A rental firm leases English lessons to primary schools. Its wheeled telepresence robot brings a distant teacher into the classroom. The teacher's face shows on a screen, the teacher hears and talks with the pupils, and two arms gesture. The robot drives between desks to the child who is speaking.

Units change schools every term. Children lean on them, pull their arms and steer them into furniture. The firm therefore wants damage to stay small, and worn or scratched parts to be exchanged on site with hand tools. Classrooms are dry, heated and dusty. A stop button must be within an adult's reach, and a dead robot must roll by hand.

It is a middle-priced product: cost matters, but a unit off hire costs more. The maker is a small builder of service robots. It stocks sheet metal in gauge sizes up to 9.53 mm, and its tooling has to pay back over small yearly batches.

| Need | Target or limit |
|---|---|
| Volume | 300 a year |
| Height; mass | at most 1,250 mm; 45 kg |
| Width, arms hanging, body facing ahead | at most 600 mm |
| Picture of the teacher's face | at least 140 mm high, centred 850 to 1,100 mm above the floor |
| Supply | 24 V battery, 100 W for 4 hours, no mains inside |
| Driving | at least 0.45 m/s; turns on the spot |
| Floors | 1:12 ramps, 5 mm door strips; stays upright on a 10° slope |
| Step down | stops before a wheel goes over |
| Hand | carries a 50 g flash card |
| Pull at the palm, square to the joint's lever | gives way unharmed by 30 N |
| Gaps that close | keep 25 mm for fingers (ISO 13854) |
| Existing charging dock | three contacts on the centre line, 68, 84 and 100 mm above the floor |

## Design

**1. What the classroom does to the robot**

At the 45 kg limit the robot weighs 441 N. A 1:12 ramp asks for 441/12 = 37 N, or 1.4 N m at each of two 150 mm wheels. A pupil's pull on a hand is the worst case for the joints, so every arm joint and the turning chest must slip before its gears suffer.

**2. Keeping the tyres down at the foot of a ramp**

The drive wheels stand on the base's centre line, so the robot turns on the spot. Four castors carry the body. Single castors at front and rear would be simpler, but the tipping edge from wheel to castor would lie only 104 mm from the centre. With pairs, the nearest edge is 126 mm away, even with a drive pushed up to its stop.

Wheels fixed to the frame would hang about 6 mm clear at a ramp's foot. Each drive therefore slides on two ground shafts, 13 mm down and 3 mm up. Two springs give 80 N and the drive's weight about 25 N, so a tyre presses with 105 N, and with 75 N at full droop.

A 24 V gearmotor gives 1.7 N m at 130 rpm. A 16:32 belt makes that 3.4 N m at 65 rpm before losses. The motors are 150 mm long and can't lie end to end between mounting faces 272 mm apart. One lies before the axle and one behind, which also makes both drives identical. Power-off brakes hold the robot, and a pull knob at the back releases them for pushing; the force that the 48:1 gearing then asks for is to be measured.

**3. Heavy things low, and within reach**

The 25.6 V, 20 Ah battery lies between two 6.35 mm steel plates and slides out backward. Computer and two boards stand upright around it, so removing the base shells exposes them.

A welded 60 x 60 x 4 aluminium mast carries the upper body. A load-bearing cover would save the mast, but a cracked cover would then ground the robot. At the tipping limit of 441 N x 0.126 m = 56 N m, the mast sees about 5 MPa at its cable holes, where even welded 6061 bears about 100.

**4. A screen with no neck**

A head above the chest would reach 862 + 162 + 278 = 1,302 mm, over the limit. I sink it into a cradle in the chest: the top falls to 1,130 mm and the picture's centre to 991 mm. The head can then only tilt, so the whole chest pans. The cradle leans back 29°, which leaves 25 mm behind the head even on its rear stop. On the lower stop the chin swings 17 mm behind the tilt axis. A wall 31 mm behind that axis would leave a finger only 14 mm, so its foot stands at 43 mm, still 6 mm clear of the chest frame.

**5. Joints that let go**

Limbs hung directly on servos would put every blow into the gears. Pan and shoulder pitch instead run on hollow steel shafts in two ball bearings each, driven by a 2:1 belt. The large pulley sits between friction linings and slips at 6.5 N m. An encoder on the joint's own shaft keeps the position after a slip. Roll and elbow have ball-detent clutches that latch in one place only, and plain bushes that carry the limb. Tilt has no clutch yet: 50 N on the head's top puts 12 N m on a joint whose servo stalls at 10, so it needs one too.

| Axis | Needed, N m | Rated | Lets go at |
|---|---|---|---|
| Wheel | 1.4, ramp | 3 | – |
| Pan | 0.9: 0.25 kg m² to 60°/s in 0.3 s | 3 | 6.5 |
| Tilt | 1.7: head 0.7, friction 1.0 | 3 | – |
| Shoulder pitch | 1.1, arm level with card | 3 | 6.5 |
| Shoulder roll | 1.1 | 1.5 | 3.5 |
| Elbow | 0.5 | 1 | 2.2 |

The arm figures assume a 0.3 kg forearm and a 0.25 kg upper arm, still to be weighed. Chest, head and arms weigh about 8.3 kg. Acting 100 mm off the pan axis, they load each pan bearing with 8.1 N m / 23 mm = 350 N. A 50 N push on the head's top adds 17 N m, which makes 1.1 kN of a 6805's static 2.6 kN; a child's weight on the chest is still to be worked out.

**6. Seeing a stair, feeling a chair**

Six infrared sensors look out under the skirt at 45°. The middle one in front meets the floor 82 mm ahead of the trailing castors; the outer ones watch the wheels' tracks. Stopping from 0.5 m/s within 60 mm takes 2.1 m/s², or 94 N at 45 kg, which needs a tyre grip of 0.45. The other 22 mm leave 44 ms to sense and react.

A contact band reports a touch. At the front, shell and rubber pass the blow to a steel bar under the chassis, so the shell's fastenings are spared. The back has no such bar yet and needs one, since a blow there reaches the shell's four screws. A laser and ultrasonic sensors slow the robot before that.

**7. Cables through the joints**

Leads climb inside the mast and through the spindle's 18 mm bore. The largest plug, 13 x 11, measures 17 mm across its corners and goes first. Hard stops 4° past the pan and pitch ranges keep the leads from being twisted off. The stop button on the chest's back, 882 mm up and so within an adult's reach, cuts every drive and drops the brakes. Screen and computer stay on, so the teacher can still speak.

**8. Making 300 a year**

- **Base shells, deck, column back:** vacuum-formed 3 mm ABS. They are large and plain, and forming tools are cheap. The base splits at the sides so that each half leaves its tool.
- **Chest, head, arm covers, column front:** injection-moulded ABS with 2 to 2.6 mm walls. They need bosses, ribs and interlocking edges. Walls are drafted, with 3° where the mould shuts on itself.
- **Thumbs, vents, crown, holster, service panel:** printed, since their shapes don't justify tools.
- **Plates and brackets:** laser-cut steel or aluminium in stock gauges, bent and tapped.
- **Shafts and housings:** turned. **Drive blocks and arm links:** milled.
- **Bought:** motors, servos, ball-detent clutches, bearings, belts, wheels, castors, battery, computer, display and sensors.

**9. Assembly and service**

1. Build both drives; hang them under the chassis with castors and bumper bar.
2. Strap in the battery; add posts, upper plate with mast, computer and boards.
3. Fit shell brackets, deck, laser and column covers.
4. Bolt the spindle to the mast and lower the chest frame over it.
5. Fit chest front, head, chest back, side caps and arms.
6. Plug in the base's leads; all others are plugged in before their covers close. Slide on the front base shell and screw it from behind, then screw on the back one.

For a new battery, remove the back shell's four screws, unplug the shell and the battery, and take off the battery stop. Covers come off with hex keys and a screwdriver, but the deck only after chest and spindle, unless it is split.

**10. Check against the brief**

- **Volume:** processes suit 300 a year; not costed. Whether the moulded covers pay back their tools must be worked out before these are ordered.
- **Height:** met, 1,130 mm, and 1,225 of 1,250 mm with a hand raised highest. **Width:** met, 524 of 600 mm over the elbow caps.
- **Mass:** about 40 kg estimated; to be weighed, and again with the larger base.
- **Picture:** met, 158 mm high, centred at 991 mm.
- **Supply:** met on capacity, 25.6 V x 20 Ah = 512 Wh against 400. A pack worn below 78% must be replaced. No mains enters.
- **Driving:** met, 64 rpm gives 0.50 m/s, and it turns on the spot.
- **Ramp:** met on torque; grip to be tested.
- **Door strip:** to be tested. At 40 kg the front castors need about 77 N to climb 5 mm, against 80 N rated. At 45 kg it is 98 N, which takes the drives' short-term 160 N and a grip of 0.47, or larger castors. A 20 mm sill is beyond them, although the suspension would follow it.
- **10° slope:** to be tested. With the centre of gravity at an estimated 320 mm, the shift is 56 mm of 126.
- **Step down:** to be tested. Just after reversing, the front castors still point forward and only 52 mm remain, so the controller keeps to 0.3 m/s for the first 100 mm. From there the robot stops in 0.3²/(2 x 2.1) = 0.021 m.
- **Flash card:** met on torque; nothing clamps the card, so its hold between palm and fixed thumb is to be tested.
- **Pull:** to be tested. With the upper arm hanging and the elbow bent, pitch slips at 27 N and roll at 29 N; straight, both slip sooner. With the arm raised outward, pitch alone would hold up to 58 N, but elbow and pan yield first. Beyond the slip, the stops take the load. At the elbow these are ABS lugs, on which a 30 N pull puts about 330 N; their strength is to be worked out.
- **Finger gaps:** missed at the head's joint. Behind the head's cover 25 mm remain, and behind the chin 43 - 17 = 26 mm when the head looks down. But the ears of the head's frame stand out through a notch in that cover. When the head looks up, they sink to 25 mm below the tilt axis, which leaves a finger only 42 - 25 = 17 mm over the cradle's floor. A soft gaiter must therefore close the notch round the yoke and keep fingers out. With its roll axis 212 mm from the chest's middle, an arm would close the armpit to 18 mm. The axis therefore lies at 219 mm, which leaves 18 + 7 = 25 mm.
- **Dock:** met on position, with contacts at 68, 84 and 100 mm. They lie 2 mm behind the face of the bumper band, so the reach of the dock's own contacts is to be tested.
- **Dust:** not shown; the base's vents need a filter, and the heat behind it a test.

A push of about 50 N at 1 m height brings a 40 kg robot to the point of tipping, and children lean on it. Castors and drive wheels must therefore stand further out under a larger base, at most 600 mm wide. Even that tips below 441 N x 0.3 m / 1 m = 132 N, so whether it withstands a leaning child has to be worked out and proved in a tipping test. A wider base will crowd the aisles, and 0.1 m² more of 6.35 mm steel plate weighs 5 kg, all that the mass limit leaves, so the weight of the rear bar and the tilt clutch must be saved elsewhere.

One trade-off remains. The arms have no brakes, which saves weight at the shoulder, and sink when power is cut. How fast is to be measured; if they drop, shoulder pitch needs a brake.

The model that follows doesn't have the larger base, the gaiter, the tilt clutch, the rear bar or the vents' filter yet: its base and head are still as described above. Both the tipping and the gap at the head's joint hold up its release, so no robot should go to a school before they are cured.

design.py (build123d, millimetres) builds the pieces and their assembly, and ends with product, the parts list, where each made piece names the folder of its shop programs. Its other words: bodies: what moves as one, the first standing still; joins: how the copies of a body hold; joints: a tree, each at 0 in the pose drawn; stops: copies that meet at the end of a range; couples: gears, screws, belts and cables; rolls: how it runs on the floor; springs: their two ends; cables: drawn only; order: each copy with the way it comes from, and how far; show: about six seconds of the product at work; along: threaded on before the wire is fixed; yearly: how many are made in a year; spec: the ratings, loads, sizes and flows of such a product; drives: what moves each axis; tools: tool points with their payload. Part 1 of 5:

FILE: design.py
"""A wheeled telepresence robot that teaches English. In its own frame the front is -y and its left is +x."""

import math
from bisect import bisect
from collections import defaultdict
from contextlib import contextmanager
from functools import cache
from itertools import accumulate

from build123d import *


HEADING, PAN_POSE, PITCH_POSE = -30, 10, 14

# The controller's ranges, from straight ahead and from hanging
PAN_RANGE, PITCH_RANGE, TILT_RANGE, OVERRUN = (-60, 60), (-30, 150), (-15, 25), 4
ROLL_RANGE, ELBOW_RANGE, ROLL_OVERRUN = (0, 70), (0, 90), 2

# Sheet gauges, walls and pilot holes for thread-forming screws
THIN, LIGHT, MEDIUM, PLATE, HEAVY, THICK = 1.52, 1.9, 3.04, 4.76, 6.35, 9.53
FORMED_WALL, WALL, ARM_WALL, SEAM, BOND = 3, 2.6, 2, 0.3, 0.08
CLEAR = {2: 2.4, 2.5: 2.9, 3: 3.4, 4: 4.5, 5: 5.5, 6: 6.6, 8: 9}
PITCH = {2: 0.4, 2.5: 0.45, 3: 0.5, 4: 0.7, 5: 0.8, 6: 1, 8: 1.25}
CLINCH_HOLE, SEAT_PRESS, SLEEVE_PRESS = 5.4, 0.02, 0.4  # for M4 press nuts; interference of bearing seats and of rubber sleeves
PILOT, WELL_DRAFT = {2.9: 2.3, 3: 2.4, 3.5: 2.8}, 1.1
PILOT_RIM = 10  # longer than the edge round a pilot hole's floor, which stays sharp
TONGUE, TONGUE_PLAY, TONGUE_END = 2, 0.2, 8  # moulded covers meet in tongues and rebates, which end short of their corners
SHUT_OFF, LAND, GATE_FLAT = 3, 0.6, 0.5  # degrees of draft where the mould shuts on itself; the thinnest moulded edge; room for a gate's vestige
PLUG_WAY_D = 15  # passes the small plug, 11 x 7, at the far end of a USB or video lead

# Base shells, band and deck
BASE_R, FENDER_R, SKIRT_Z, BASE_TOP = 205, 224, 20, 281
FENDER_START, FENDER_RUN, FENDER_ROUND, FENDER_BLEND = 31, 130, 70, 0.44  # start in degrees from the front
FENDER_Z = (128, 146)  # half way up its shoulder, in front and from the wheels on
BAND_Z, BAND_H, BAND_T = 34, 24, 2.5
SONAR_D, SONAR_RIM, SONAR_Z = 18, 21, 160
FRONT_SONARS, RINGED_SONARS, SONAR_RING_D = (-60, -30, 0, 30, 60), (-30, 30), 56
REAR_SONARS, REAR_SONAR_Z = (150, 180, 210), 180
DOCK_EYE_Z, EYE_D, EYE_RIM = 127, 6, 8
BUMPER_LEADS, BUMPER_LEAD_D, BUMPER_LEAD_Z = (-68, 220), 10, BAND_Z + BAND_H / 2  # the holes, under the band, pass a plug of 7.8 x 4.5
CONTACT_W, CONTACT_Z, CONTACT_SCREW_X = 38, (68, 84, 100), 12
CONTACT_SLEEVE, CONTACT_SLEEVE_HOLE = (3.2, 4.75, 3.5), 5  # the screws clamp the leads' ring lugs on brass sleeves, so no contact pressure passes through plastic
PANEL_W, PANEL_H, PANEL_Z = 102, 44, 215  # start button, switch and charge socket
RELEASE_Y, RELEASE_Z, RELEASE_KNOB_D, RELEASE_WAY_D = 199, 258, 28, 30  # the brake release stays on the frame, and the back shell comes off over its knob
SEAM_TAB, FRONT_TABS, BACK_TABS = (40, 3, 20), (32, 200), (70, 265)
REAR_VENT, REAR_VENTS = (6, 24), [(side * x, 260) for side in (-1, 1) for x in range(30, 76, 15)]
DECK_RIM_R, DECK_RIM_Z, DECK_FLAT_R, DECK_TOP = 184, 319, 124, 336
SCOOP_START, SCOOP_RIM, SCOOP_ANGLES = 100, (191, 305), (16, 30)  # before the laser the deck falls lower: from this radius to this radius and height; its floor and its flanks in degrees

# Chassis
CHASSIS_Z, CHASSIS_R, CHASSIS_FRONT, WHEEL_BAY = 100, 198, 186, (143, 84)
CHASSIS_T = HEAVY
CHASSIS_TOP = CHASSIS_Z + CHASSIS_T
UPPER_Z, UPPER_R = 232, 196
UPPER_TOP = UPPER_Z + HEAVY
POST_D, POST_SPOTS = 16, [(x, y) for x in (-118, 118) for y in (-125, 125)]
BRACKET_R, LOW_BRACKETS, HIGH_BRACKETS, FRONT_BRACKETS = 187, (126, 234), (152, 208), [(-180, -10), (180, -10)]
SHELL_BRACKET_W, SHELL_SCREW_Z = 16, 15
LUG_H, LUG_L, LUG_INSERT = 20, 45, (5, 6, 8)  # the insert's thread, outside and length
FORK_LUGS, FORK_LUG, FORK_JAW = (-30, 30), 30, (10, 5)  # degrees; the pad's side; a jaw's reach over the plate and its thickness
RELEASE_BRACKET_W, RELEASE_SCREWS = 48, [(-17, 180), (17, 180)]
CHASSIS_WAY, WAY_D = (-125, 98), 24
UPPER_WAYS = [(148, 42), (-148, 42), (145, -78), (92, -138), CHASSIS_WAY]
RESISTOR_AT, RESISTOR, RESISTOR_HOLES = (-160, -50), (14, 50, 15), [(10.7, 19.85), (-10.7, -19.85)]
CASTORS = {"Front": (67, -143), "Rear": (70, 150)}  # a pair at each end: no tipping edge is nearer the middle than 126
CASTOR_D, CASTOR_TRAIL, CASTOR_PLATE, CASTOR_PLATE_T = 50, 15, 50, 3
CASTOR_HOLES = [(x, y) for x in (-19, 19) for y in (-19, 19)]

# A bump goes through the band, the shell and a rubber buffer into a steel bar that hangs under the chassis. All
BAR_SPACER, BAR_SCREWS, BAR_INNER_R, BAR_LOBE, BAR_ANGLE = (8, 40, 8), [(-33, -176), (33, -176), (-130, -136), (130, -136)], 183, 11, 60
BAR_Z = CHASSIS_Z - BAR_SPACER[1] - HEAVY
BUFFER, BUFFER_Z, BUFFER_FROM, BUFFER_SQUEEZE = (8, 12), 52, 10, 0.5  # thick and high; it leaves so many degrees free for the docking contacts

# The floor sensors look out under the skirt, 8.5 clear of its edge: 82 ahead of the front castors, and into the wheels' tracks. From 0.5 m/s the robot stops in 60. All
FRONT_CLIFFS, REAR_CLIFFS = (-56, 0, 56), (236, 180, 124)
CLIFF_SLANT, CLIFF_LENS = 45, (24, 32)  # from the vertical; the lens inside the wall and over the floor
CLIFF_BODY, CLIFF_EARS = (29, 13, 14), [(-18.5, 0), (18.5, 0)]
HOLDER_W, HOLDER_Z, HOLDER_T, HOLDER_DRAFT = 46, (31, 51), 3, 0.7

# Battery, and the bays round it, in which computer and boards stand upright behind the base's shells. All
BATTERY = (200, 190, 105)
STRAP_Y, STRAP_W, STRAP_SCREW_X, STRAP_END, TRAY_LIP = 70, 24, 114, 123, 18
STRAP_SCREWS = [(x, y) for x in (-STRAP_SCREW_X, STRAP_SCREW_X) for y in (-STRAP_Y, STRAP_Y)]
PAD, PAD_GAP, PAD_X, BATTERY_STOP_SCREWS = (40, 20, 6), 4.2, 74, [(-45, 111), (45, 111)]
BAY_X, BAY_Z, BAY_TURNS = 107, 169, {"left": 0, "right": 180, "front": -90}
CARRIER, CARRIER_WINDOW, CARRIER_FLANGE, CARRIER_SCREWS = (180, 104), (136, 64), 18, [(98, -70), (98, 70)]
COMPUTER, COMPUTER_HOLES = (150, 120, 40), [(x, y) for x in (-82, 82) for y in (-28, 28)]
BASE_BOARD, BOARD_T, BOARD_LIFT, BOARD_EDGE = (180, 100), 1.6, 8, 5
CHEST_BOARD, CHEST_BOARD_Z = (110, 60), -18

# Wheel drives
WHEEL_D, WHEEL_W, TRACK, AXLE_D, KEY, KEY_L, KEY_Z = 150, 32, 360, 12, 4, 32, 8
BLOCK_X, BLOCK_T, BLOCK_SPAN, BLOCK_LOW, BLOCK_WEB = 142, 30, (-56, 105), 27, 6
# The robot stands on its four castors. Each drive slides on two shafts, and two springs and its own weight press its tyre down with 105 N, 75 N at full droop.
# A sill of 20 under either pair of castors takes up to 11.3 of the droop, the foot of a 1:12 ramp 6
DROOP, BOUNCE = 13, 3
BLOCK_UP = CHASSIS_Z - WHEEL_D / 2 - BOUNCE
GUIDES, GUIDE_BUSH, GUIDE_WASHER, GUIDE_THREAD = [(x, -BLOCK_T / 2) for x in (-46, 95)], (10, 12, 10), (6.4, 18, 1.6), 12
GUIDE_L = BOUNCE + BLOCK_UP + BLOCK_LOW + DROOP
SPRING_SPOTS, SPRING_D, SPRING_WIRE, SPRING_COILS, SPRING_FREE, SPRING_FITTED = [(x, -BLOCK_T / 2) for x in (-27.5, 27.5)], 18, 1.5, 10, 78, 43
WHEEL_BEARING = (12, 28, 8, 17.1)  # 6001: bore, outside, width, inner ring
MOTOR_D, MOTOR_L, MOTOR_PCD, MOTOR_PILOT, MOTOR_SHAFT = 42, 150, 35, 25, 8
MOTOR_SLIDE = 2  # the motor's travel in its slots, which tensions the belt
RELEASE_ARM, RELEASE_SPAN = 36, 20  # the brake's hand release: its cable from the motor's axis, and its lever from the cable's anchor
WHEEL_BELT = (5, 16, 32, 63.7)  # HTD 5M, 250 long: pitch, teeth, teeth, centres
COLLAR_L, WHEEL_PULLEY_W, HUB_END, AXLE_CAP = 5, 15, 46, (CLEAR[5], 18, 4)
LOCK_WASHER = (5.4, 9, 1.8)

# Mast and column; their origin is on the floor under the pan axis
PAN_Y = 58
MAST, MAST_WALL, MAST_FOOT, MAST_BOLTS = 60, 4, 124, 100
MAST_Z, MAST_TOP, MAST_WAY_Z = UPPER_TOP + THICK, 697, 275
LID_Z = MAST_TOP + THICK
DECK_POSTS = [(x, y) for x in (-46, 46) for y in (-22, 22)]
COLUMN_R, COLUMN_BACK, COLUMN_FACE, COLUMN_CORNER, COLUMN_DRAFT = 64, 63.2, 39, 8, 1.5
FLARE_Z, FLARE_R, COLUMN_TOP = 610, 90, 712
LEDGE_Z, SHELF_Z, SHELF_OUT, BUMP_Z, BUMP = 379, 644, 24, 560, (24, 36, 10)
COLUMN_SCREWS = [(x, z) for x in (-19, 19) for z in (480, 600)]
COLUMN_BACK_SCREWS, BACK_SPACER = (400, 590), 30
COLUMN_RIBS, COLUMN_RIB_X, COLUMN_RIB_T = (420, 500, 580), 56.5, 1.2  # their tips locate the back
LASER_Y, LASER_Z, LASER_BODY, LASER_D, LASER_TOP = -64, 342, (50, 50, 29), 52, 406
LASER_SLIT, HOOD_R, HOOD_TOP = (385, 398), 38, 430
LASER_HOLES, LASER_BRACKET_Z = [(-20, -20), (20, -20), (-20, 16), (20, 16)], (420, 440)
READER, READER_Z, READER_SCREW_X = (80, 19, 64), 678, 34
HOLSTER, HOLSTER_Z, HANDSET_TOP = (27, 34, 60), 346, 428

# Chest; its origin is on the pan axis at the shoulders' height. Rows: x, low, high, back, front, fullness, parting
SHOULDER_Z, SHOULDER_Y, CAP_X, RING_X = 862, -63, 131, 168
CHEST_HALF = [(0, -145, 162, -150, 210, (2.9, 2.6), 0), (55, -141, 159, -145, 204, (2.85, 2.6), 0), (100, -131, 146, -128, 187, (2.65, 2.4), 0), (CAP_X, -120, 122, -100, 168, (2.4, 2.2), 0)]  # the back
CAP_ROWS = [(CAP_X + SEAM + LAND, *CHEST_HALF[-1][1:]), (144, -112, 108, -76, 162, (2.3, 2.1), 14), (157, -98, 95, -47, 153, (2.1, 2), 38), (RING_X, -80, 80, -17, 143, (2, 2), 63)]
RING_R, RING_T, WELL_R, WELL_X, WELL_HOLE_R = (61, 75), 3, 58, 154, 34
CAP_SCREWS = [(SHOULDER_Y + y, z) for y in (-23, 23) for z in (-40, 40)]
VENT_R, VENT_W, VENT_ARC = 92, 12, (-28, 47)
CRADLE_W, CRADLE_R, CRADLE_FOOT = 122, 42, 43  # on its lower stop the chin swings 17 behind the tilt axis, and leaves a finger's gap to the foot
CRADLE_LEAN, FINGER_GAP = TILT_RANGE[1] + OVERRUN, 25  # even on its stop the head leaves this gap to the wall behind it, ISO 13854
NECK_HOLE_R, HEAD_WAY = 36, (66, 66)
CHEST_SONARS, CHEST_EYE = [(-103, -171, -45), (103, -171, -45), (0, -187.5, -77)], (0, -203.5, -43)  # their seats
GRILLE, GRILLE_PITCH, GRILLE_D, SPEAKER_X, SPEAKER_Z = (9, 7), 8, 2.8, 56, -57
SPEAKER_D, SPEAKER_Y, SPEAKER_EARS, SPEAKER_BOX = 40, -164, 28, (64, 46, 22)
BAFFLE, BAFFLE_R, BAFFLE_T = (70, 54), 12, 1.2  # the collar that seals a speaker to its grille
STOP_Z, STOP_Y = 20, 141
CROWN, CROWN_Y, CROWN_TOP, CROWN_SKIRT, CROWN_VENT, CROWN_VENT_D = (80, 60), 108, 172, 80, (126, 161), 5

# Chest frame
FLOOR_Z, SIDE_X, SIDE_Y, SIDE_TOP, FLANGE = -87, 120, (-105, 54), 62, 24
FLOOR_Y, LIP_W, LIP_H = (-140, 46), 124, 19
FLOOR_SCREWS = [(x, y) for x in (-106, 106) for y in (-70, 20)]
BRIDGE_Z, BRIDGE_SCREWS = (-50, 46), [(x, z) for x in (-106, 106) for z in (-36, 34)]
BRIDGE_BOSSES, LIP_BOSSES = [(-78, 27), (78, 27)], [(-52, -98), (52, -98)]
BACK_SCREWS = [(x, z) for x in (-106, 106) for z in (-40, 45)]

# Belt drives of pan and shoulders
PAN_BEARING, PITCH_BEARING = (25, 37, 7, 28.8), (20, 32, 7, 23.8)  # 6805 and 6804
SHAFT_BORE, NUT = {25: 18, 20: 12}, {25: (1.5, 38, 10.5), 20: (1, 32, 9.6)}  # GUK locknuts: pitch, across, high
DISC_SPRING = {25: (25.4, 50, 1.25, 2.6), 20: (20.4, 40, 1, 1.95)}  # DIN 2093 C 50 and C 40: bore, across, thick, fitted height
DISC_SPRINGS = 4  # in series: set by 1.0 and 1.4, they press with 550 and 600 N
JOINT_BELT = (3, 30, 60, 73.6)  # HTD 3M, 285 long
HOUSING_L, HOUSING_FLANGE_T, CLUTCH_D, LINING_T, PULLEY_Z, PULLEY_W = 30, 7, 40, 1, 13.5, 11
CLUTCH_Z, STOP_PLATE_Z, BELT_Z = PULLEY_Z + PULLEY_W + LINING_T, PULLEY_Z - LINING_T - THICK, PULLEY_Z + PULLEY_W / 2
DRIVE_PIN, DRIVE_PIN_HEAD, PIN_GAP, STOP_HEAD = (5, 3.4), (6, 6), 0.8, 10
DRIVE_PIN_Z = PULLEY_Z - LINING_T - PIN_GAP - DRIVE_PIN_HEAD[0] / 2  # the collar has 2.7 to go to the pins: more than both linings can wear
SEAT_PLAY, PIN_PRESS = 0.02, 0.03
SERVO_PLATE_W, SERVO_PLATE_SCREWS, SERVO_SLIDE = 44, [(-44, 0), (24, 0)], 5  # the servo slides in slots to tension its belt
NEEDLE, NEEDLE_PIN_L, BRIDGE_SPACER, PULLEY_BRIDGE_W = (6, 10, 8), 20, (4, 25, 8), 16  # HK 0608, which takes the belt's pull off the servo
PULLEY_BRIDGE_Z = MEDIUM + BRIDGE_SPACER[1]
HORN_PILOT = (8, 2)  # H7/h6: it centres the pulley on the horn, within the needle bearing's play
ENCODER_SEAT, ENCODER, ENCODER_HUB, ENCODER_EARS, ENCODER_SPACER = {25: 22, 20: 18}, (52, 6), (32, 12), [(0, -44), (0, 44)], 50
ENCODER_Z = -MEDIUM - ENCODER_SPACER
SHAFT_FLANGE_D, SHAFT_FLANGE_T, SHAFT_NECK, BORE_LEAD = 62, 6, 0.5, 1
SPINDLE_END, SPINDLE_PCD, SPINDLE_PILOT = SHOULDER_Z + FLOOR_Z - LID_Z - LIGHT, 50, (24, 6)

# Serial-bus servos: width, nose, tail, depth, horn, over the horns, bolt circle, thread. All
SMALL, MIDDLE, LARGE = (20, 10, 30, 26, 17, 35, 12, 2), (28.5, 11.25, 35.25, 34, 20.5, 38, 16, 2), (33.5, 13.75, 44.75, 44, 26, 49, 20, 2.5)
SIDE_HOLES, HORN_DEPTH = (-13, -25), 6
SMALL_HOLES = [(x, z) for x in SIDE_HOLES for z in (-6, 6)]
TILT_SHIM = 1.21  # the head's fork is so much wider than its servo; a gauge more or less is picked to suit

# Roll and elbow turn in bushes of their own, on a trunnion and on the journal of a ball-detent clutch, whose floating hub passes only torque to the servo's spline.
# The clutches let go at 3.5 and 2.2 N m, under the servos' stall, and latch in one place only, so the joint finds its zero again. Their z runs outward from the limb's face. All
JOURNAL, JOURNAL_PLAY, LIMB_FACE, SPLINE = (12, 7.5), 0.03, 8.15, (5, 4)  # the limb's face lies so far from the servo's
SAVER, SAVER_HUB_D, SAVER_SEATS, TRUNNION = (30, 6), 9, (3.2, 2), (7, 28, 2)  # the seats of the outer screws and of the centre one
JOURNAL_SCREWS = [(x, y) for x in (-9.5, 9.5) for y in (-5.5, 5.5)]
BUSH_SEAT, ROLL_BUSH_FLANGE, ELBOW_BUSH_D = 14, (20, 1), 18

# Head; its origin is on the tilt axis
TILT_Y, TILT_Z = -160, 28
HEAD_W, HEAD_TOP, HEAD_ARCH, HEAD_FRONT, HEAD_BACK = 238, 240, 20, 38, 7
SCREEN_Z, WINDOW, WINDOW_T, GASKET_T = 101, (222, 172), 2, 1
SCREEN = (212.5, 160)  # clear of the whole active area, 211 x 158; its edges beside a video call's 192 are black on black
DISPLAY = (225.5, 176.3, 8.4)  # 10.4 inch panel
HEAD_FRAME_Y = -HEAD_FRONT + WALL + WINDOW_T + GASKET_T + DISPLAY[2]
HEAD_SCREWS = [(x, z) for x in (-92, 92) for z in (0, 200)]
DISPLAY_SCREWS = [(x, SCREEN_Z + z) for x in (-95, 95) for z in (-70, 70)]
CAMERA_Z, CAMERA_SCREW_X, MICROPHONE_X = 206, 13, 42
YOKE_H, YOKE_Y, YOKE_SCREWS = 37, 14.5, [(x, z) for x in (-10, 10) for z in (-9, 9)]
EAR_H, EAR_Y, HEAD_NOTCH = 32, 27, 39
# On each ear a lining, pressed with 70 N, holds 0.5 N m: the head, which pulls with 0.7 N m at most, stays put without power. Its screw is the stop. All
TILT_STOP_R, TILT_SCREW, TILT_LINING, TILT_WASHER = 20, (6, 8, 2.5), (6.4, 14, LINING_T), (6.4, 12, 1.6)

# Arms; their origin is where pitch and roll cross, x outward
ROLL_X, UPPER_ARM, DISC_R = 219, 122, 58.2
DISC_PROFILE = [(-51.5, 67), (-48.5, 61), (-45.5, 55), (-42.5, 47), (-38.5, 42.4), (-33, 40.1), (-26, 37.5), (-22, 36), (-18, 35)]
POD_ROWS = [(-29, -56, 40, -36, 36, 3, 0), (-12, -56, 39, -36, 36, 3, 0), (4, -54, 35.5, -35.3, 35.3, 3.2, 0), (33, -52, 32.5, -34.5, 34.5, 3.3, 0)]
POD_SLOT, SHUTTER_R = 19.5, (26, 28)
ARMPIT = (-48, -47, -30)  # the slot runs on into the disc, so the hanging arm stays 25 from any edge behind it and shuts on no finger
POD_SCREWS, POD_MOUNTS = [(-13, 25), (-33, -23)], [(-22, -9), (-22, 9)]
BRACKET_W, BRACKET_WAIST, BRACKET_SCREWS, BRACKET_WAY = 48, 32, [(10.5, -19), (10.5, 19)], (-45, 14)
LINK_T, LINK_EAR, LINK_BAR, LINK_STEM, LINK_SCREWS, SHUTTER_SCREWS = 18, 4, (-26, -20), (0, 13), (-45, -75), [(-9, -23), (9, -23)]
ROLL_STOP, ROLL_STOP_T, SHUTTER_FOOT_W = (16, 22.5), 8, 32  # the link's bar lands on a tooth of each bracket, between these distances down the arm, before the arm meets the pod
UPPER_W, ELBOW_R = 35, 24
ELBOW_LUG, ELBOW_LUG_Z = (4, 7), (18, 21)  # under the forearm's cheeks: so proud of the upper arm, so long in each cover, and so far over the elbow
UPPER_ROWS = [(x, -UPPER_W / 2, UPPER_W / 2, -half, half, 6, 0) for x, half in ((27, 18), (60, 18), (92, 19), (103, 19.2), (110, 20.8), (116, 23.2), (UPPER_ARM + ELBOW_R, ELBOW_R))]
FOREARM_PARTING = 4
FOREARM_ROWS = [(*row, FOREARM_PARTING) for row in [(-27, -27, 27, -33, 33, 4.5), (10, -27, 27, -33, 33, 4.5), (60, -28, 28, -34, 33, 4.5), (125, -31, 31, -37, 32, 4), (168, -33, 33, -41, 29, 3.6), (198, -33, 33, -38, 27, 3), (253, -32, 32, -33, 24, 2.5)]]
WRIST, WRIST_SEAM, PALM_X = 165, 152, -12
FORK_GAP, FORK_START, FORK_RAMP, FORK_RIB = 1.5, 30, 45, 1.2  # the fork's floor starts close to the elbow's barrel and falls away, so the bent arm leaves a V of 55 degrees and no shearing edge
FOREARM_PLATE_W, FOREARM_PLATE_T, WING_W, WING_FOOT = 20, 2.66, 6, 19
ELBOW_CAP_D, ELBOW_SEAT_X, ELBOW_HOLE_D = 42, 35, 22
FOREARM_SPACERS, FOREARM_BOSSES, THUMB_SCREWS = (-48, -124), (-68, -104), [(-12, -WRIST - 11), (12, -WRIST - 11)]
PALM, PALM_D, PALM_DEPTH = (-5, -212), 42, 6  # the hollow of the mitten
PALM_SCREW_X = FOREARM_PARTING - ARM_WALL


# ---------------------------------------------------------------- modelling helpers

LOW = (Align.CENTER, Align.CENTER, Align.MIN)
CUT, KEEP = Mode.SUBTRACT, Mode.INTERSECT
BACKWARD = Plane.ZX  # the parting plane of a front and a back
SHUT_SLOPE = math.tan(math.radians(SHUT_OFF))


def rim(radius, degrees):
    """A point of the base, measured from the front toward +x."""
    return radius * math.sin(math.radians(degrees)), -radius * math.cos(math.radians(degrees))


def circle_of(diameter, count=4, start=45):
    return [rim(diameter / 2, start + k * 360 / count) for k in range(count)]


def corners(size, edge):
    return [(a * (size[0] / 2 - edge), b * (size[1] / 2 - edge)) for a in (-1, 1) for b in (-1, 1)]


def point(axis, spot, level):
    """The point at that level of the axis; the spot gives its two other coordinates."""
    xyz = list(spot)
    xyz.insert("xyz".index(axis), level)
    return Vector(*xyz)


def rod(axis, spot, start, end, d, draft=0):
    """A round bar along an axis, which widens toward its end by the draft."""
    a, b = point(axis, spot, start), point(axis, spot, end)
    length, plane = abs(end - start), Plane(a, z_dir=b - a)
    return Solid.make_cone(d / 2, d / 2 + length * math.tan(math.radians(draft)), length, plane) if draft else Solid.make_cylinder(d / 2, length, plane)


def rods(axis, spots, start, end, d, draft=0, mode=Mode.ADD):
    add([rod(axis, spot, start, end, d, draft) for spot in spots], mode=mode)


def holes(axis, spots, start, end, d, draft=0):
    rods(axis, spots, start, end, d, draft, CUT)


def blind_threads(axis, spots, start, end, d):
    """Tapped holes, drilled three pitches deeper."""
    holes(axis, spots, start, end, d)
    holes(axis, spots, start, end + math.copysign(3 * PITCH[d], end - start), d - PITCH[d])


def bosses(axis, spots, start, end, screw):
    """Bosses for thread-forming screws: they stand in the room of a shell, and so are cut from it."""
    add([rod(axis, spot, start, end, 2.2 * screw, 0.6) - rod(axis, spot, start, end, PILOT[screw] + 0.1, -0.55) for spot in spots], mode=CUT)


def wells(axis, spots, seat, end, d, inset, wall):
    """Screw wells sunk into a shell's form. Their floor bears at seat."""
    holes(axis, spots, seat + math.copysign(wall - inset, end - seat), end, d + 1.6 * inset, WELL_DRAFT)


def creases(shape, where=lambda edge: True, hollow=False):
    """A shape's sharp ridges, or its sharp inside corners. The ridges of a room become the inside corners of its shell."""
    sides, found = defaultdict(list), ShapeList()
    for face in shape.faces():
        for edge in face.edges():
            sides[edge].append(face)
    for edge, faces in sides.items():
        if len(faces) == 2 and edge.length > 0.001 and where(edge):
            turns = (faces[0].normal_at(edge @ t).cross(faces[1].normal_at(edge @ t)).dot(edge % t) for t in (0.5, 0.1, 0.9))
            if any((-turn if hollow else turn) > 0.5 for turn in turns):
                found.append(edge)
    return found


def round_roots(room, radius, longer=0):
    """Rounds the roots of the ribs or bosses that were last cut from a room."""
    new = room.edges(Select.NEW)
    fillet(creases(room.part, lambda edge: edge.length > longer and edge in new), radius)


def block(x, y, z, mode=Mode.ADD):
    add(Solid.make_box(x[1] - x[0], y[1] - y[0], z[1] - z[0], Plane((x[0], y[0], z[0]))), mode=mode)


def both(size):
    return -size / 2, size / 2


def outline(plane, points):
    """A face through points (u, v) or (u, v, corner radius)."""
    face = Face(Wire.make_polygon([(*p[:2], 0) for p in points]))
    for p in points:
        if len(p) > 2:
            face = face.fillet_2d(p[2], [face.vertices().sort_by_distance((*p[:2], 0))[0]])
    return plane * face


def turned(points, mode=Mode.ADD):
    """Revolves a profile of (diameter, z) about z."""
    revolve(outline(Plane.XZ, [(p[0] / 2, *p[1:]) for p in points]), Axis.Z, mode=mode)


def folded(plane, path, thickness, width):
    """A bent strip: path is its middle line in the plane, and the inner radius is one thickness."""
    ways = [(Vector(b) - Vector(a)).normalized() for a, b in zip(path, path[1:])]
    sides = [Vector(-w.Y, w.X) for w in ways]
    edges = []
    for hand in (1, -1):
        edge = [Vector(path[0]) + sides[0] * hand * thickness / 2]
        edge = [(edge[0].X, edge[0].Y)]
        for p, a, b, before, after in zip(path[1:], ways, ways[1:], sides, sides[1:]):
            q = Vector(p) + (before + after) * hand * thickness / 2
            edge.append((q.X, q.Y, thickness if a.cross(b).Z * hand > 0 else 2 * thickness))
        q = Vector(path[-1]) + sides[-1] * hand * thickness / 2
        edges += (edge + [(q.X, q.Y)])[::hand]
    extrude(outline(plane, edges), width / 2, both=True)


def rim_bands(form, plane, outer, inner, short):
    """Bands between two depths under a form's skin: one along each long edge of its parting face."""
    face = form.faces().filter_by(plane).sort_by(lambda face: abs(plane.to_local_coords(face.center()).Z))[0]
    for edge in (edge for edge in face.outer_wire().edges() if edge.length > 30):
        count = min(round(edge.length / 5), 40)
        steps = [(short + (edge.length - 2 * short) * k / count) / edge.length for k in range(count + 1)]
        inward = plane.z_dir * (1 if face.is_inside(edge @ 0.5 + plane.z_dir.cross(edge % 0.5)) else -1)
        a, b = (Edge.make_spline([edge @ t + inward.cross(edge % t) * depth for t in steps]) for depth in (outer, inner))
        yield Face(Wire([a, Edge.make_line(a @ 1, b @ 1), b, Edge.make_line(b @ 0, a @ 0)]))


def tongue(shell, form, plane, wall, gap=0):
    """The inner half of the wall runs on past the parting plane, whose normal points at the other cover."""
    rims = [face for face in shell.faces().filter_by(plane) if abs(plane.to_local_coords(face.center()).Z) < 0.01]
    shared = [rim_ & band for band in rim_bands(form, plane, (wall + TONGUE_PLAY) / 2, 3 * wall, TONGUE_END + TONGUE_PLAY) for rim_ in rims]
    extrude([face for found in shared if found for face in found.faces() if face.area > 1], TONGUE + gap, dir=plane.z_dir)


def rebates(form, plane, wall, depth=TONGUE + TONGUE_PLAY):
    """Room for the other cover's tongues; the plane's normal points into this one."""
    return [Solid.extrude(band, plane.z_dir * depth) for band in rim_bands(form, plane, (wall - TONGUE_PLAY) / 2, 2 * wall, TONGUE_END)]


def mirrored(shape):
    with BuildPart() as part:
        add(shape.mirror(Plane.YZ))
    return part.part


def section(x, y0, y1, z0, z1, n, mid, slope, side):
    """The outline across X at x: y0 to y1 wide at height mid, z0 to z1 high. n: 2 an ellipse, 3 full, 6 nearly square; (above, below) if they differ. Both halves lean in from mid by slope, the draft."""
    y, half, edges = (y0 + y1) / 2, (y1 - y0) / 2, []
    for high, power in zip((z1 - mid, z0 - mid), n if isinstance(n, tuple) else (n, n)):
        if abs(high) < 1e-6:
            edges.append(Edge.make_line((x, y1, mid), (x, y0, mid)))
            continue
        lean = min(slope * abs(high), 0.6 * half)
        turns = [k * math.pi / 400 for k in range(401)]
        rise = [abs(math.sin(t)) ** (2 / power) if 0 < k < 400 else 0 for k, t in enumerate(turns)]
        fine = [Vector(x, y + (half - lean * r) * math.copysign(abs(math.cos(t)) ** (2 / power), math.cos(t)), mid + high * r) for t, r in zip(turns, rise)]
        run = [0, *accumulate((b - a).length for a, b in zip(fine, fine[1:]))]
        spots = [(bisect(run, s := run[-1] * k / 12) - 1, s) for k in range(1, 12)]
        points = [fine[0], *(fine[i] + (fine[i + 1] - fine[i]) * ((s - run[i]) / (run[i + 1] - run[i])) for i, s in spots), fine[-1]]
        ways = [Vector(0, -lean, way * high).normalized() * (run[-1] / 12) for way in (1, -1)]
        edges.append(Edge.make_spline(points, ways, parameters=list(range(13)), scale=False))
    return Wire([edges[side < 0], Edge.make_line((x, y0, mid), (x, y1, mid))] if side else edges)


def rounded(s, depth, how):
    """Rows that close the end s over depth: a "dome", a barrel about "y" or "z" (which narrows at its tip, for draft), or "flat" with an edge of that radius."""
    x, y0, y1, z0, z1, n, mid = s
    y, out = (y0 + y1) / 2, []
    for f in (0.12, 0.2, 0.3, 0.4, 0.5, 0.6, 0.7, 0.8, 0.87, 0.93, 0.97, 0.99, 1):
        fy, fz = {"dome": (f, f), "y": (1, f), "z": (f, 1 - (1 - f) ** 4 * 1.3), "flat": (1, 1)}[how]
        edge = abs(depth) * (1 - f) * (how == "flat")
        out.append((x + depth * (1 - math.sqrt(1 - f * f)), y + (y0 - y) * fy + edge, y + (y1 - y) * fy - edge, mid + (z0 - mid) * fz + edge, mid + (z1 - mid) * fz - edge, n, mid))
    return out


def even(rows):
    """Rows at even steps, on curves that pass through the given ones and never overshoot them: a loft through uneven sections bulges."""
    flat = [(*r[:5], *(r[5] if isinstance(r[5], tuple) else (r[5], r[5])), r[6]) for r in rows]
    steps = [math.hypot(b[0] - a[0], max(abs(v - u) for u, v in zip(a[1:5], b[1:5]))) for a, b in zip(flat, flat[1:])]
    rates = [[(v - u) / h for u, v in zip(a, b)] for a, b, h in zip(flat, flat[1:], steps)]
    slopes = [rates[0], *([2 * p * q / (p + q) if p * q > 0 else 0 for p, q in zip(a, b)] for a, b in zip(rates, rates[1:])), rates[-1]]
    out, count = [], min(max(round(sum(steps) / 15), 20), 40)
    for i in range(count):
        s, k = i * sum(steps) / (count - 1), 0
        while k < len(steps) - 1 and s > steps[k]:
            s, k = s - steps[k], k + 1
        t, h = s / steps[k], steps[k]
        r = [(1 + 2 * t) * (1 - t) ** 2 * a + t * (1 - t) ** 2 * h * p + t * t * (3 - 2 * t) * b + t * t * (t - 1) * h * q for a, b, p, q in zip(flat[k], flat[k + 1], slopes[k], slopes[k + 1])]
        out.append((*r[:5], (r[5], r[6]), r[7]))
    return out


def laid(rows, wall, start, end, past):
    rows = [(*r[:5], r[5] if len(r) > 5 else 2.5, r[6] if len(r) > 6 else (r[3] + r[4]) / 2) for r in rows]
    if wall:
        slope = lambda k, i: (rows[min(k + 1, len(rows) - 1)][i] - rows[max(k - 1, 0)][i]) / (rows[min(k + 1, len(rows) - 1)][0] - rows[max(k - 1, 0)][0])
        rows = [(r[0], *(r[i] + wall * math.hypot(1, slope(k, i)) * (1 if i % 2 else -1) for i in range(1, 5)), *r[5:]) for k, r in enumerate(rows)]
    for way, how in ((1, start), (-1, end)):
        first, rest = (rows[0], rows[1:]) if way > 0 else (rows[-1], rows[-2::-1])
        first = (first[0] + way * (wall if how else -past * bool(wall)), *first[1:])
        rows = ((rounded(first, way * max(how[0] - wall, 1), how[1]) if how else [first]) + rest)[::way]
    return even(rows)


def body(rows, wall=0.0, start=None, end=None, side=0, past=1.0, draft=1.5, at=Plane.XY):
    """A smooth solid along X through rows (x, y0, y1, z0, z1, n, mid); n and mid may be left off; mid = z0 (a flat bottom) is for solid bodies with square or dome ends only.
    start, end: (depth, "dome", "y", "z" or "flat") closes that end inside the first or last x, round or with an edge radius, and the next row lies further in than depth; None cuts it square and leaves it open.
    With wall: the room inside, which runs past an open end. side: 1 or -1 gives only what lies above or below mid; a room then reaches 1 past it, so that a half shell is the one less the other. at: where X, Y and Z lie."""
    rows = [(*r[:6], r[6] - side * bool(wall)) for r in laid(rows, wall, start, end, past)]
    near = [(rows[max(k - 1, 0)], rows[min(k + 1, len(rows) - 1)]) for k in range(len(rows))]
    steep = [min(math.hypot(1, max(abs(b[1] - a[1]), abs(b[2] - a[2])) / (b[0] - a[0])), 4) for a, b in near]
    return Solid.make_loft([at * section(*r, math.tan(math.radians(draft)) * s, side) for r, s in zip(rows, steep)])


# ---------------------------------------------------------------- base covers
# A "form" is a cover's outer body, or with an inset the body that far inside its skin.


def ease(t):
    t = min(max(t, 0), 1)
    return t * t * (3 - 2 * t)


def base_radius(degrees, z, inset=0):
    """The base's wall, which swells into a fender over the wheels."""

    def skin(a, h):
        top = FENDER_Z[0] + (FENDER_Z[1] - FENDER_Z[0]) * ease((abs(a) - 45) / 42)
        along = math.radians(abs(a) - FENDER_START) * BASE_R
        corner = math.hypot(max(1 - along / FENDER_RUN, 0), max(1 - (top - h) / FENDER_ROUND, 0))
        return BASE_R + (FENDER_R - BASE_R) * ease((1 - corner) / FENDER_BLEND + 0.5)

    up = (skin(degrees, z + 1) - skin(degrees, z - 1)) / 2
    around = (skin(degrees + 0.5, z) - skin(degrees - 0.5, z)) / math.radians(BASE_R)
    return skin(degrees, z) - inset * math.sqrt(1 + up * up + around * around)


def base_line(middle, z, inset, half=89.9):
    angles = [middle + half * k / 24 for k in range(-24, 25)]
    return Edge.make_spline([Vector(*rim(base_radius(180 - abs(180 - abs(a)), z, inset), a), z) for a in angles], parameters=list(range(49)))


def base_strip(middle, z, outer, inner, half=89.9):
    a, b = base_line(middle, z, outer, half), base_line(middle, z, inner, half)
    return Wire([a, Edge.make_line(a @ 1, b @ 1), b, Edge.make_line(b @ 0, a @ 0)])


CONTACT_SLOT, PANEL_OPENING, OPENING_R = (CONTACT_W + 1, HEAVY + 1), (PANEL_W - 16, PANEL_H - 16), 5
BASE_LEVELS = [SKIRT_Z + (BASE_TOP - SKIRT_Z) * k / 40 for k in range(41)]


def radial_holes(angles, z, d):
    add([Solid.make_cylinder(d / 2, 40, Plane((*rim(BASE_R - 15, a), z), z_dir=(*rim(1, a), 0))) for a in angles], mode=CUT)


def make_base_front():  # a seam on each side lets the halves come off their forming tools
    with BuildPart() as part:
        add(Solid.make_loft([base_strip(0, z, 0, FORMED_WALL) for z in BASE_LEVELS]))
        radial_holes(FRONT_SONARS, SONAR_Z, SONAR_D)
        radial_holes([0], DOCK_EYE_Z, EYE_D)
        radial_holes(BUMPER_LEADS[:1], BUMPER_LEAD_Z, BUMPER_LEAD_D)
        with BuildSketch(Plane.XZ.offset(BASE_R - 15)):
            with Locations([(0, z) for z in CONTACT_Z]):
                SlotOverall(*CONTACT_SLOT)
        extrude(amount=30, mode=CUT)
    return part.part


def make_base_back():
    with BuildPart() as part:
        add(Solid.make_loft([base_strip(180, z, 0, FORMED_WALL) for z in BASE_LEVELS]))
        radial_holes(REAR_SONARS, REAR_SONAR_Z, SONAR_D)
        radial_holes(BUMPER_LEADS[1:], BUMPER_LEAD_Z, BUMPER_LEAD_D)
        radial_holes(LOW_BRACKETS, CHASSIS_Z - SHELL_SCREW_Z, CLEAR[5])
        radial_holes(HIGH_BRACKETS, UPPER_TOP + SHELL_SCREW_Z, CLEAR[5])
        radial_holes([180], RELEASE_Z, RELEASE_WAY_D)
        with BuildSketch(Plane.XZ.offset(-BASE_R - 10)):
            with Locations((0, PANEL_Z)):
                RectangleRounded(*PANEL_OPENING, OPENING_R)
            with Locations(REAR_VENTS):
                SlotOverall(*REAR_VENT[::-1], rotation=90)
        extrude(amount=40, mode=CUT)
    return part.part


def make_bumper(middle):
    with BuildPart() as part:
        extrude(Face(base_strip(middle, BAND_Z, -BAND_T, -BOND)), BAND_H, dir=(0, 0, 1))
    return part.part


def make_buffer():
    """The left one; the origin is on the base's axis, at the height of its middle."""
    top, wall = BUFFER_Z + BUFFER[1], FORMED_WALL + BOND
    with BuildPart() as part:
        strip = base_strip((BAR_ANGLE + BUFFER_FROM) / 2, top, wall, wall + BUFFER[0], (BAR_ANGLE - BUFFER_FROM) / 2)
        extrude(Face(strip).translate((0, 0, -top)), BUFFER[1] / 2, both=True)
    return part.part


def make_sonar_ring():
    with BuildPart() as part:
        rods("z", [(0, 0)], -3, 1.5, SONAR_RING_D)
        fillet(part.edges().sort_by(Axis.Z)[-1], 1)
        holes("y", [(0, -BASE_R)], -40, 40, 2 * (BASE_R + BOND))
        holes("z", [(0, 0)], -3, 2, SONAR_RIM + 2)
    return part.part


def make_contact():
    with BuildPart() as part:
        with BuildSketch():
            SlotOverall(CONTACT_W, HEAVY)
        extrude(amount=PLATE)
        holes("z", [(-CONTACT_SCREW_X, 0), (CONTACT_SCREW_X, 0)], 0, PLATE, 3)
    return part.part


CONTACT_Y, BONDED_R = PLATE - BASE_R - 0.5, BASE_R - FORMED_WALL - BOND
CONTACT_SCREWS = [(x, z) for x in (-CONTACT_SCREW_X, CONTACT_SCREW_X) for z in CONTACT_Z]


def make_contact_holder():
    with BuildPart() as part:
        block(both(CONTACT_W + 24), (-BASE_R, CONTACT_Y + CONTACT_SLEEVE[2]), (CONTACT_Z[0] - 10, CONTACT_Z[-1] + 10))
        rods("z", [(0, 0)], 0, BASE_TOP, 2 * BONDED_R, mode=KEEP)
        block(both(CONTACT_W + 2), (-BASE_R, CONTACT_Y), (0, BASE_TOP), CUT)
        holes("y", CONTACT_SCREWS, -BASE_R, 0, CONTACT_SLEEVE_HOLE)
    return part.part


PANEL_Y, START_X, SWITCH_X, JACK_X, BUTTON_D = BASE_R + 3, -27, 3, 31, 16


def make_service_panel():
    with BuildPart() as part:
        with BuildSketch(Plane.XZ.offset(-PANEL_Y)):
            RectangleRounded(PANEL_W, PANEL_H, 8)
        extrude(amount=16)
        holes("z", [(0, 0)], -PANEL_H, PANEL_H, 2 * (BASE_R + BOND))
        block(both(PANEL_W - 18), (0, PANEL_Y - 2), both(PANEL_H - 18), CUT)
        block((SWITCH_X - 9.6, SWITCH_X + 9.6), (0, PANEL_Y), both(12.9), CUT)
        holes("y", [(JACK_X, 0)], 0, PANEL_Y, 8.3)
        holes("y", [(START_X, 0)], 0, PANEL_Y, BUTTON_D + 0.4)
    return part.part


LUG_X, LUG_Y = FRONT_BRACKETS[1][0], FRONT_BRACKETS[1][1] + BRACKET_R + FORMED_WALL + SEAM - BASE_R


def make_high_lug():
    """Bonded inside the front shell, near the seam; its screw comes from behind. The origin is on the base's axis."""
    inner = LUG_X - SHELL_BRACKET_W / 2
    with BuildPart() as part:
        extrude(outline(Plane.XY, [(inner, LUG_Y), (inner, LUG_Y - 14), (LUG_X + 6, LUG_Y - LUG_L), (BASE_R, LUG_Y - LUG_L), (BASE_R, LUG_Y)]), LUG_H / 2, both=True)
        rods("z", [(0, 0)], -LUG_H, LUG_H, 2 * BONDED_R, mode=KEEP)
        holes("y", [(LUG_X, 0)], LUG_Y, LUG_Y - LUG_INSERT[2] - 2, LUG_INSERT[1])
    return part.part


def make_fork_lug():
    """Bonded inside the front shell, it slides onto the upper plate's edge. The origin is in the middle of that plate, and -y points at the wall."""
    (reach, jaw), slot, floor = FORK_JAW, (HEAVY + SEAM) / 2, -UPPER_R - SEAM
    tip = reach - UPPER_R
    half = [(floor, slot), (tip - 3, slot), (tip, slot + 1.5), (tip, slot + jaw), (floor, slot + jaw + 2), (floor - 2, FORK_LUG / 2), (-BASE_R, FORK_LUG / 2)]
    with BuildPart() as part:
        extrude(outline(Plane.YZ, half + [(y, -z) for y, z in half[::-1]]), FORK_LUG / 2, both=True)
        rods("z", [(0, 0)], -FORK_LUG, FORK_LUG, 2 * BONDED_R, mode=KEEP)
    return part.part


def make_seam_tab():
    """Bonded to one shell, it reaches behind the other with its lead-in. The origin is on the wall, at which -y points."""
    length, thick, high = SEAM_TAB
    with BuildPart() as part:
        block(both(length), (0, thick), both(high))
        rods("z", [(0, BONDED_R)], -high, high, 2 * BONDED_R, mode=KEEP)
        extrude(outline(Plane.XY, [(-0.5, -1), (length, -1), (length, thick), (-0.5, 0.15)]), high, both=True, mode=CUT)
    return part.part


CLIFF_SEAT = Pos(0, *CLIFF_LENS) * Rot(-CLIFF_SLANT, 0, 0) * Pos(0, 0, CLIFF_BODY[2])


def holder_profile():
    """A pad on the wall, a roof, and a slanted seat; the underside comes first."""
    (low, high), half = HOLDER_Z, CLIFF_BODY[1] / 2 + 1.5
    eave, foot, heel = (tuple((CLIFF_SEAT * Pos(0, y, z)).position)[1:] for y, z in ((-half, 0), (half, 0), (half, HOLDER_T)))
    ridge = heel[0] - (high - heel[1]) / math.tan(math.radians(CLIFF_SLANT)), high
    return [(0, low), (HOLDER_T, low), (HOLDER_T + (eave[1] - low) * SHUT_SLOPE, eave[1], 2), eave, foot, heel, ridge, (0, high)]


def make_sensor_holder(drilled=True):
    """The origin is on the floor under the wall, at which -y points."""
    (low, high), half = HOLDER_Z, HOLDER_W / 2
    lean = (high - low) * math.tan(math.radians(HOLDER_DRAFT))
    with BuildPart() as part:
        extrude(outline(Plane.YZ, holder_profile()), half, both=True)
        extrude(outline(Plane.XZ, [(-half, low), (half, low), (half - lean, high), (lean - half, high)]), 60, both=True, mode=KEEP)
        rods("z", [(0, BONDED_R)], high, low, 2 * (BONDED_R - lean - 0.01), HOLDER_DRAFT, KEEP)
        if drilled:
            add([CLIFF_SEAT * rod("z", ear, 0, HOLDER_T, CLEAR[3]) for ear in CLIFF_EARS], mode=CUT)
    return part.part


def make_shell_bracket(wall_r):
    """It stays on its plate when a shell comes off; the origin is on its screw, and -y points at the wall or lug."""
    leg = BRACKET_R + FORMED_WALL + SEAM + LIGHT / 2 - wall_r
    with BuildPart() as part:
        folded(Plane.YZ, [(7, LIGHT / 2), (leg, LIGHT / 2), (leg, SHELL_SCREW_Z + 8)], LIGHT, SHELL_BRACKET_W)
        holes("z", [(0, 0)], 0, LIGHT, CLEAR[4])
        holes("y", [(0, SHELL_SCREW_Z)], leg - LIGHT, leg + LIGHT, CLINCH_HOLE)
    return part.part


def make_release_bracket():
    leg = RELEASE_Y - LIGHT / 2
    with BuildPart() as part:
        folded(Plane.YZ, [(RELEASE_SCREWS[0][1] - 7, UPPER_TOP + LIGHT / 2), (leg, UPPER_TOP + LIGHT / 2), (leg, RELEASE_Z + 16)], LIGHT, RELEASE_BRACKET_W)
        holes("z", RELEASE_SCREWS, UPPER_TOP, UPPER_TOP + LIGHT, CLEAR[4])
        holes("y", [(0, RELEASE_Z)], RELEASE_Y - LIGHT, RELEASE_Y, BUTTON_D + 0.4)
    return part.part


def deck_profile(inset, skirt=-SEAM):
    """Diameter and height of the deck: a steep rim, and a low cone up to the flat under the column."""
    steep, gentle = math.atan2(DECK_RIM_Z - BASE_TOP, BASE_R - 1 - DECK_RIM_R), math.atan2(DECK_TOP - DECK_RIM_Z, DECK_RIM_R - DECK_FLAT_R)
    mitre, mean = inset / math.cos((steep - gentle) / 2), (steep + gentle) / 2
    foot = BASE_R - 1 - inset / math.sin(steep) + skirt / math.tan(steep)
    shoulder = (DECK_RIM_R - mitre * math.sin(mean), DECK_RIM_Z - mitre * math.cos(mean), 8 - inset)
    return [(0, BASE_TOP - skirt), (2 * foot, BASE_TOP - skirt), (2 * shoulder[0], *shoulder[1:]), (2 * (DECK_FLAT_R - inset * math.tan(gentle / 2)), DECK_TOP - inset, 60 - inset), (0, DECK_TOP - inset)]


DECK_OPENING, LASER_WAY, LASER_WAY_D = (MAST + 8, MAST + 8), (42, 6), 14

def deck_form(inset=0, skirt=-SEAM):
    """The scoop is a steeper cone, whose flanks rise out of the deck."""
    (floor, flank), slope = SCOOP_ANGLES, (DECK_TOP - SCOOP_RIM[1]) / (SCOOP_RIM[0] - SCOOP_START)
    rise = lambda a: 17 * ease((abs(a) - floor) / (flank - floor + 4))
    level = lambda radius, a: DECK_TOP - (radius - SCOOP_START) * slope + rise(a) - inset * math.hypot(1, slope, (rise(a + 0.5) - rise(a - 0.5)) / math.radians((SCOOP_START + SCOOP_RIM[0]) / 2))
    sections = [Wire.make_polygon([(*rim(radius, a), z or level(radius, a)) for radius, z in ((70, 0), (220, 0), (220, 380), (70, 380))]) for a in range(-flank - 2, flank + 3, 2)]
    with BuildPart() as form:
        turned(deck_profile(inset, skirt))
        add(Solid.make_loft(sections), mode=CUT)
    return form.part


def make_deck():
    with BuildPart() as part:
        add(deck_form())
        add(deck_form(FORMED_WALL), mode=CUT)
        with BuildSketch(Plane.XY.offset(DECK_RIM_Z)):
            with Locations((0, PAN_Y)):
                RectangleRounded(*DECK_OPENING, OPENING_R)
                with Locations(DECK_POSTS):
                    Circle(CLEAR[4] / 2)
            with Locations(LASER_WAY):
                Circle(LASER_WAY_D / 2)
        extrude(amount=30, mode=CUT)
    return part.part


# ---------------------------------------------------------------- column

COLUMN_FOOT = DECK_TOP + SEAM
COLUMN_SLOPE = math.tan(math.radians(COLUMN_DRAFT))
COLUMN_LEVELS = [COLUMN_FOOT + (COLUMN_TOP - COLUMN_FOOT) * k / 30 for k in range(31)]


def flare(z, inset=0):
    """How far the column swells toward the chest, less the inset."""
    t, rise = max(z - FLARE_Z, 0) / (COLUMN_TOP - FLARE_Z), FLARE_R - COLUMN_R
    return rise * t**3 - inset * math.hypot(1, 3 * rise * t * t / (COLUMN_TOP - FLARE_Z))


def column_section(z, inset):
    back = COLUMN_R + flare(z, inset)
    front, corner = back - COLUMN_FACE * COLUMN_SLOPE - 0.3 * flare(z), COLUMN_CORNER - inset
    return outline(Plane.XY.offset(z), [(back, inset), (-back, inset), (-front, inset - COLUMN_FACE, corner), (front, inset - COLUMN_FACE, corner)])


@cache
def column_form(inset=0):
    past, face = bool(inset), inset - COLUMN_FACE
    with BuildPart() as form:
        add(Solid.make_loft([column_section(z, inset).outer_wire() for z in (COLUMN_FOOT - past, *COLUMN_LEVELS[1:-1], COLUMN_TOP + past)]))
        # the collar round the laser, whose ledge falls toward the front
        radius = COLUMN_R - PAN_Y * COLUMN_SLOPE - 0.8 - inset
        with BuildPart(mode=Mode.PRIVATE) as collar:
            with BuildSketch(Plane.XY.offset(COLUMN_FOOT - past)):
                with Locations((0, -PAN_Y)):
                    Circle(radius)
                    Rectangle(200, 100, align=(Align.CENTER, Align.MIN), mode=CUT)
                add(outline(Plane.XY, [(radius, -PAN_Y), (radius + 0.7, -25), (-radius - 0.7, -25), (-radius, -PAN_Y)]))
            extrude(amount=60)
            split(bisect_by=Plane((0, -COLUMN_FACE, LEDGE_Z - inset), z_dir=(0, -0.05, 1)), keep=Keep.BOTTOM)
        add(collar.part)
        # the shelf under the card reader
        with BuildPart(mode=Mode.PRIVATE) as shelf:
            add(Solid.make_loft([Plane.XY.offset(z) * Pos(0, face - out + 70 - inset) * Wire.make_circle(70 - inset) for z, out in ((SHELF_Z - 30 + inset, -2), (SHELF_Z - 12 + inset / 2, SHELF_OUT), (SHELF_Z + 2, SHELF_OUT + 1))], ruled=True))
            split(bisect_by=Plane((0, -COLUMN_FACE, SHELF_Z - inset), z_dir=(0, -0.05, 1)), keep=Keep.BOTTOM)
            block(both(140), (-100, face + 1), (SHELF_Z - 40, SHELF_Z + 5), KEEP)
        add(shelf.part)
        # the boss of the infrared eye
        add(Solid.make_loft([(Plane.XZ.offset(out - inset) * Pos(0, BUMP_Z) * outline(Plane.XY, [(*p, 6 - inset) for p in [(w, h), (-w, h), (-w, -h), (w, -h)]])).outer_wire()
                             for out, w, h in [(COLUMN_FACE - 1, BUMP[0] / 2 + 1 - inset, BUMP[1] / 2 + 1 - inset), (COLUMN_FACE + BUMP[2], BUMP[0] / 2 - 1 - inset, BUMP[1] / 2 - 1 - inset)]]))
    return form.part


def laser_way():
    """The notch by which the column's front slides over the laser."""
    half = LASER_D / 2 + 1
    mouth = half + (half - LASER_Y - 20) * SHUT_SLOPE
    with BuildPart() as way:
        extrude(outline(Plane.XY.offset(LEDGE_Z - 12), [(mouth, -20), (-mouth, -20), (-half, LASER_Y - half, half - 2), (half, LASER_Y - half, half - 2)]), 60, dir=(0, 0, 1))
        split(bisect_by=Plane((0, LASER_Y - half, LASER_TOP + 1), z_dir=(0, -0.05, 1)), keep=Keep.BOTTOM)
    return way.part


def column_ribs():
    """Ribs along both flanks, and their tips, which stand inside the back's edges."""
    seat, ribs, tips = COLUMN_BACK - FORMED_WALL - TONGUE_PLAY, [], []
    for side, z in ((side, z) for side in (-1, 1) for z in COLUMN_RIBS):
        ends = [[(side * x, z + k * (COLUMN_RIB_T / 2 + more)) for x, k in ((COLUMN_RIB_X - more, -1), (COLUMN_R, -1), (COLUMN_R, 1), (COLUMN_RIB_X - more, 1))] for more in (0, 0.4)]
        ribs.append(Solid.make_loft([outline(Plane.XZ.offset(y), end).outer_wire() for y, end in zip((0, COLUMN_FACE), ends)]))
        tip = outline(Plane.XY.offset(z - COLUMN_RIB_T / 2), [(side * x, y) for x, y in ((COLUMN_RIB_X, 0), (seat, 0), (seat, 1.5), (seat - 0.8, 3), (COLUMN_RIB_X, 3))])
        tips.append(Solid.extrude(tip, (0, 0, COLUMN_RIB_T)))
    return ribs, tips


def make_column_front():
    ribs, tips = column_ribs()
    with BuildPart() as room:
        add(column_form(WALL))
        fillet(creases(room.part, lambda edge: COLUMN_FOOT < edge.center().Z < COLUMN_TOP and edge.center().Y < 0), WALL / 2)
        bosses("y", COLUMN_SCREWS, -MAST / 2, -COLUMN_FACE, 3)
        round_roots(room, WALL / 4, PILOT_RIM)
        add(ribs, mode=CUT)
        round_roots(room, WALL / 4)
    with BuildPart() as part:
        add(column_form())
        fillet(creases(part.part, lambda edge: edge.center().Z > HOOD_TOP, hollow=True), WALL / 2)
        add(room.part, mode=CUT)
        add(tips)
        add(laser_way(), mode=CUT)
        holes("y", COLUMN_SCREWS, -MAST / 2, 2 - COLUMN_FACE, PILOT[3] - 0.1)
        holes("y", [(0, BUMP_Z)], -COLUMN_FACE, -60, EYE_D)
        holes("y", [(x, READER_Z) for x in (-READER_SCREW_X, READER_SCREW_X)], -30, -45, CLEAR[3])
        holes("y", [(0, READER_Z)], -30, -45, PLUG_WAY_D)
    return part.part


def column_back_profile(inset):
    with BuildSketch(Plane.YZ) as profile:
        with BuildLine():
            top = Spline([(COLUMN_BACK + flare(z, inset), z) for z in (FLARE_Z + (COLUMN_TOP - FLARE_Z) * k / 10 for k in range(11))])
            Polyline(top @ 1, (0, COLUMN_TOP), (0, COLUMN_FOOT), (COLUMN_BACK - inset, COLUMN_FOOT), top @ 0)
        make_face()
    return profile.sketch


def make_column_back():
    with BuildPart() as part:
        revolve(column_back_profile(0), Axis.Z)
        revolve(column_back_profile(FORMED_WALL), Axis.Z, mode=CUT)
        split(bisect_by=Plane.XZ.offset(-SEAM), keep=Keep.BOTTOM)
        holes("y", [(0, z) for z in COLUMN_BACK_SCREWS], 50, 70, CLEAR[4])
    return part.part


LEDGE = Plane((0, -COLUMN_FACE, LEDGE_Z + BOND), z_dir=(0, -0.05, 1))


def cowl_form(inset=0):
    half, face, drop = HOOD_R - inset, -COLUMN_FACE - BOND, 1.1 * inset
    rear, front, wide = face + bool(inset), LASER_Y - half, half + (1 if inset else 0.6)
    narrow = wide - (rear - front) * SHUT_SLOPE if inset else half - 0.8  # in the slit the mould shuts on the room's flanks
    nose = [(side * narrow, front, half - 3) for side in (-1, 1)]
    with BuildPart() as form:
        extrude(outline(Plane.XY.offset(LEDGE_Z - 6), [(wide, rear), (-wide, rear), *nose]), 70, dir=(0, 0, 1))
        extrude(outline(Plane.YZ, [(face + 2, HOOD_TOP + 1 - drop), (face - 20, LASER_TOP + 11 - drop, 40 + inset), (-120, LASER_TOP + 5 - drop), (-120, 460), (face + 2, 460)]), 60, both=True, mode=CUT)
        fillet([e for e in form.edges() if e.bounding_box().min.Z > LASER_TOP and e.center().Y < face - 1 and e.bounding_box().size.Y > 1], 7 - inset)
    return form.part


def make_laser_cowl():
    """A ring on the ledge and a hood over the scanner, joined behind its slit."""
    with BuildPart() as part:
        add(cowl_form())
        add(cowl_form(WALL), mode=CUT)
        split(bisect_by=LEDGE)
        extrude(outline(Plane.YZ, [(LASER_Y + 10, LASER_SLIT[0]), (LASER_Y + 10, LASER_SLIT[1]), (-120, LASER_SLIT[1] + 1), (-120, LASER_SLIT[0] - 1)]), 50, both=True, mode=CUT)
    return part.part


def make_holster():
    with BuildPart() as part:
        with BuildSketch():
            RectangleRounded(*HOLSTER[:2], 4)
        extrude(amount=HOLSTER[2])
        with BuildSketch(Plane.XY.offset(2)):
            RectangleRounded(HOLSTER[0] - 4, HOLSTER[1] - 4, 2)
        extrude(amount=HOLSTER[2], mode=CUT)
    return part.part


# ---------------------------------------------------------------- chest

CHEST_ROWS = [(-row[0], *row[1:]) for row in CHEST_HALF[:0:-1]] + CHEST_HALF
CHEST_DRAFT, CAP_RIM, CAP_SEAT = 0.8, Plane.ZY.offset(-CAP_X - SEAM), 6
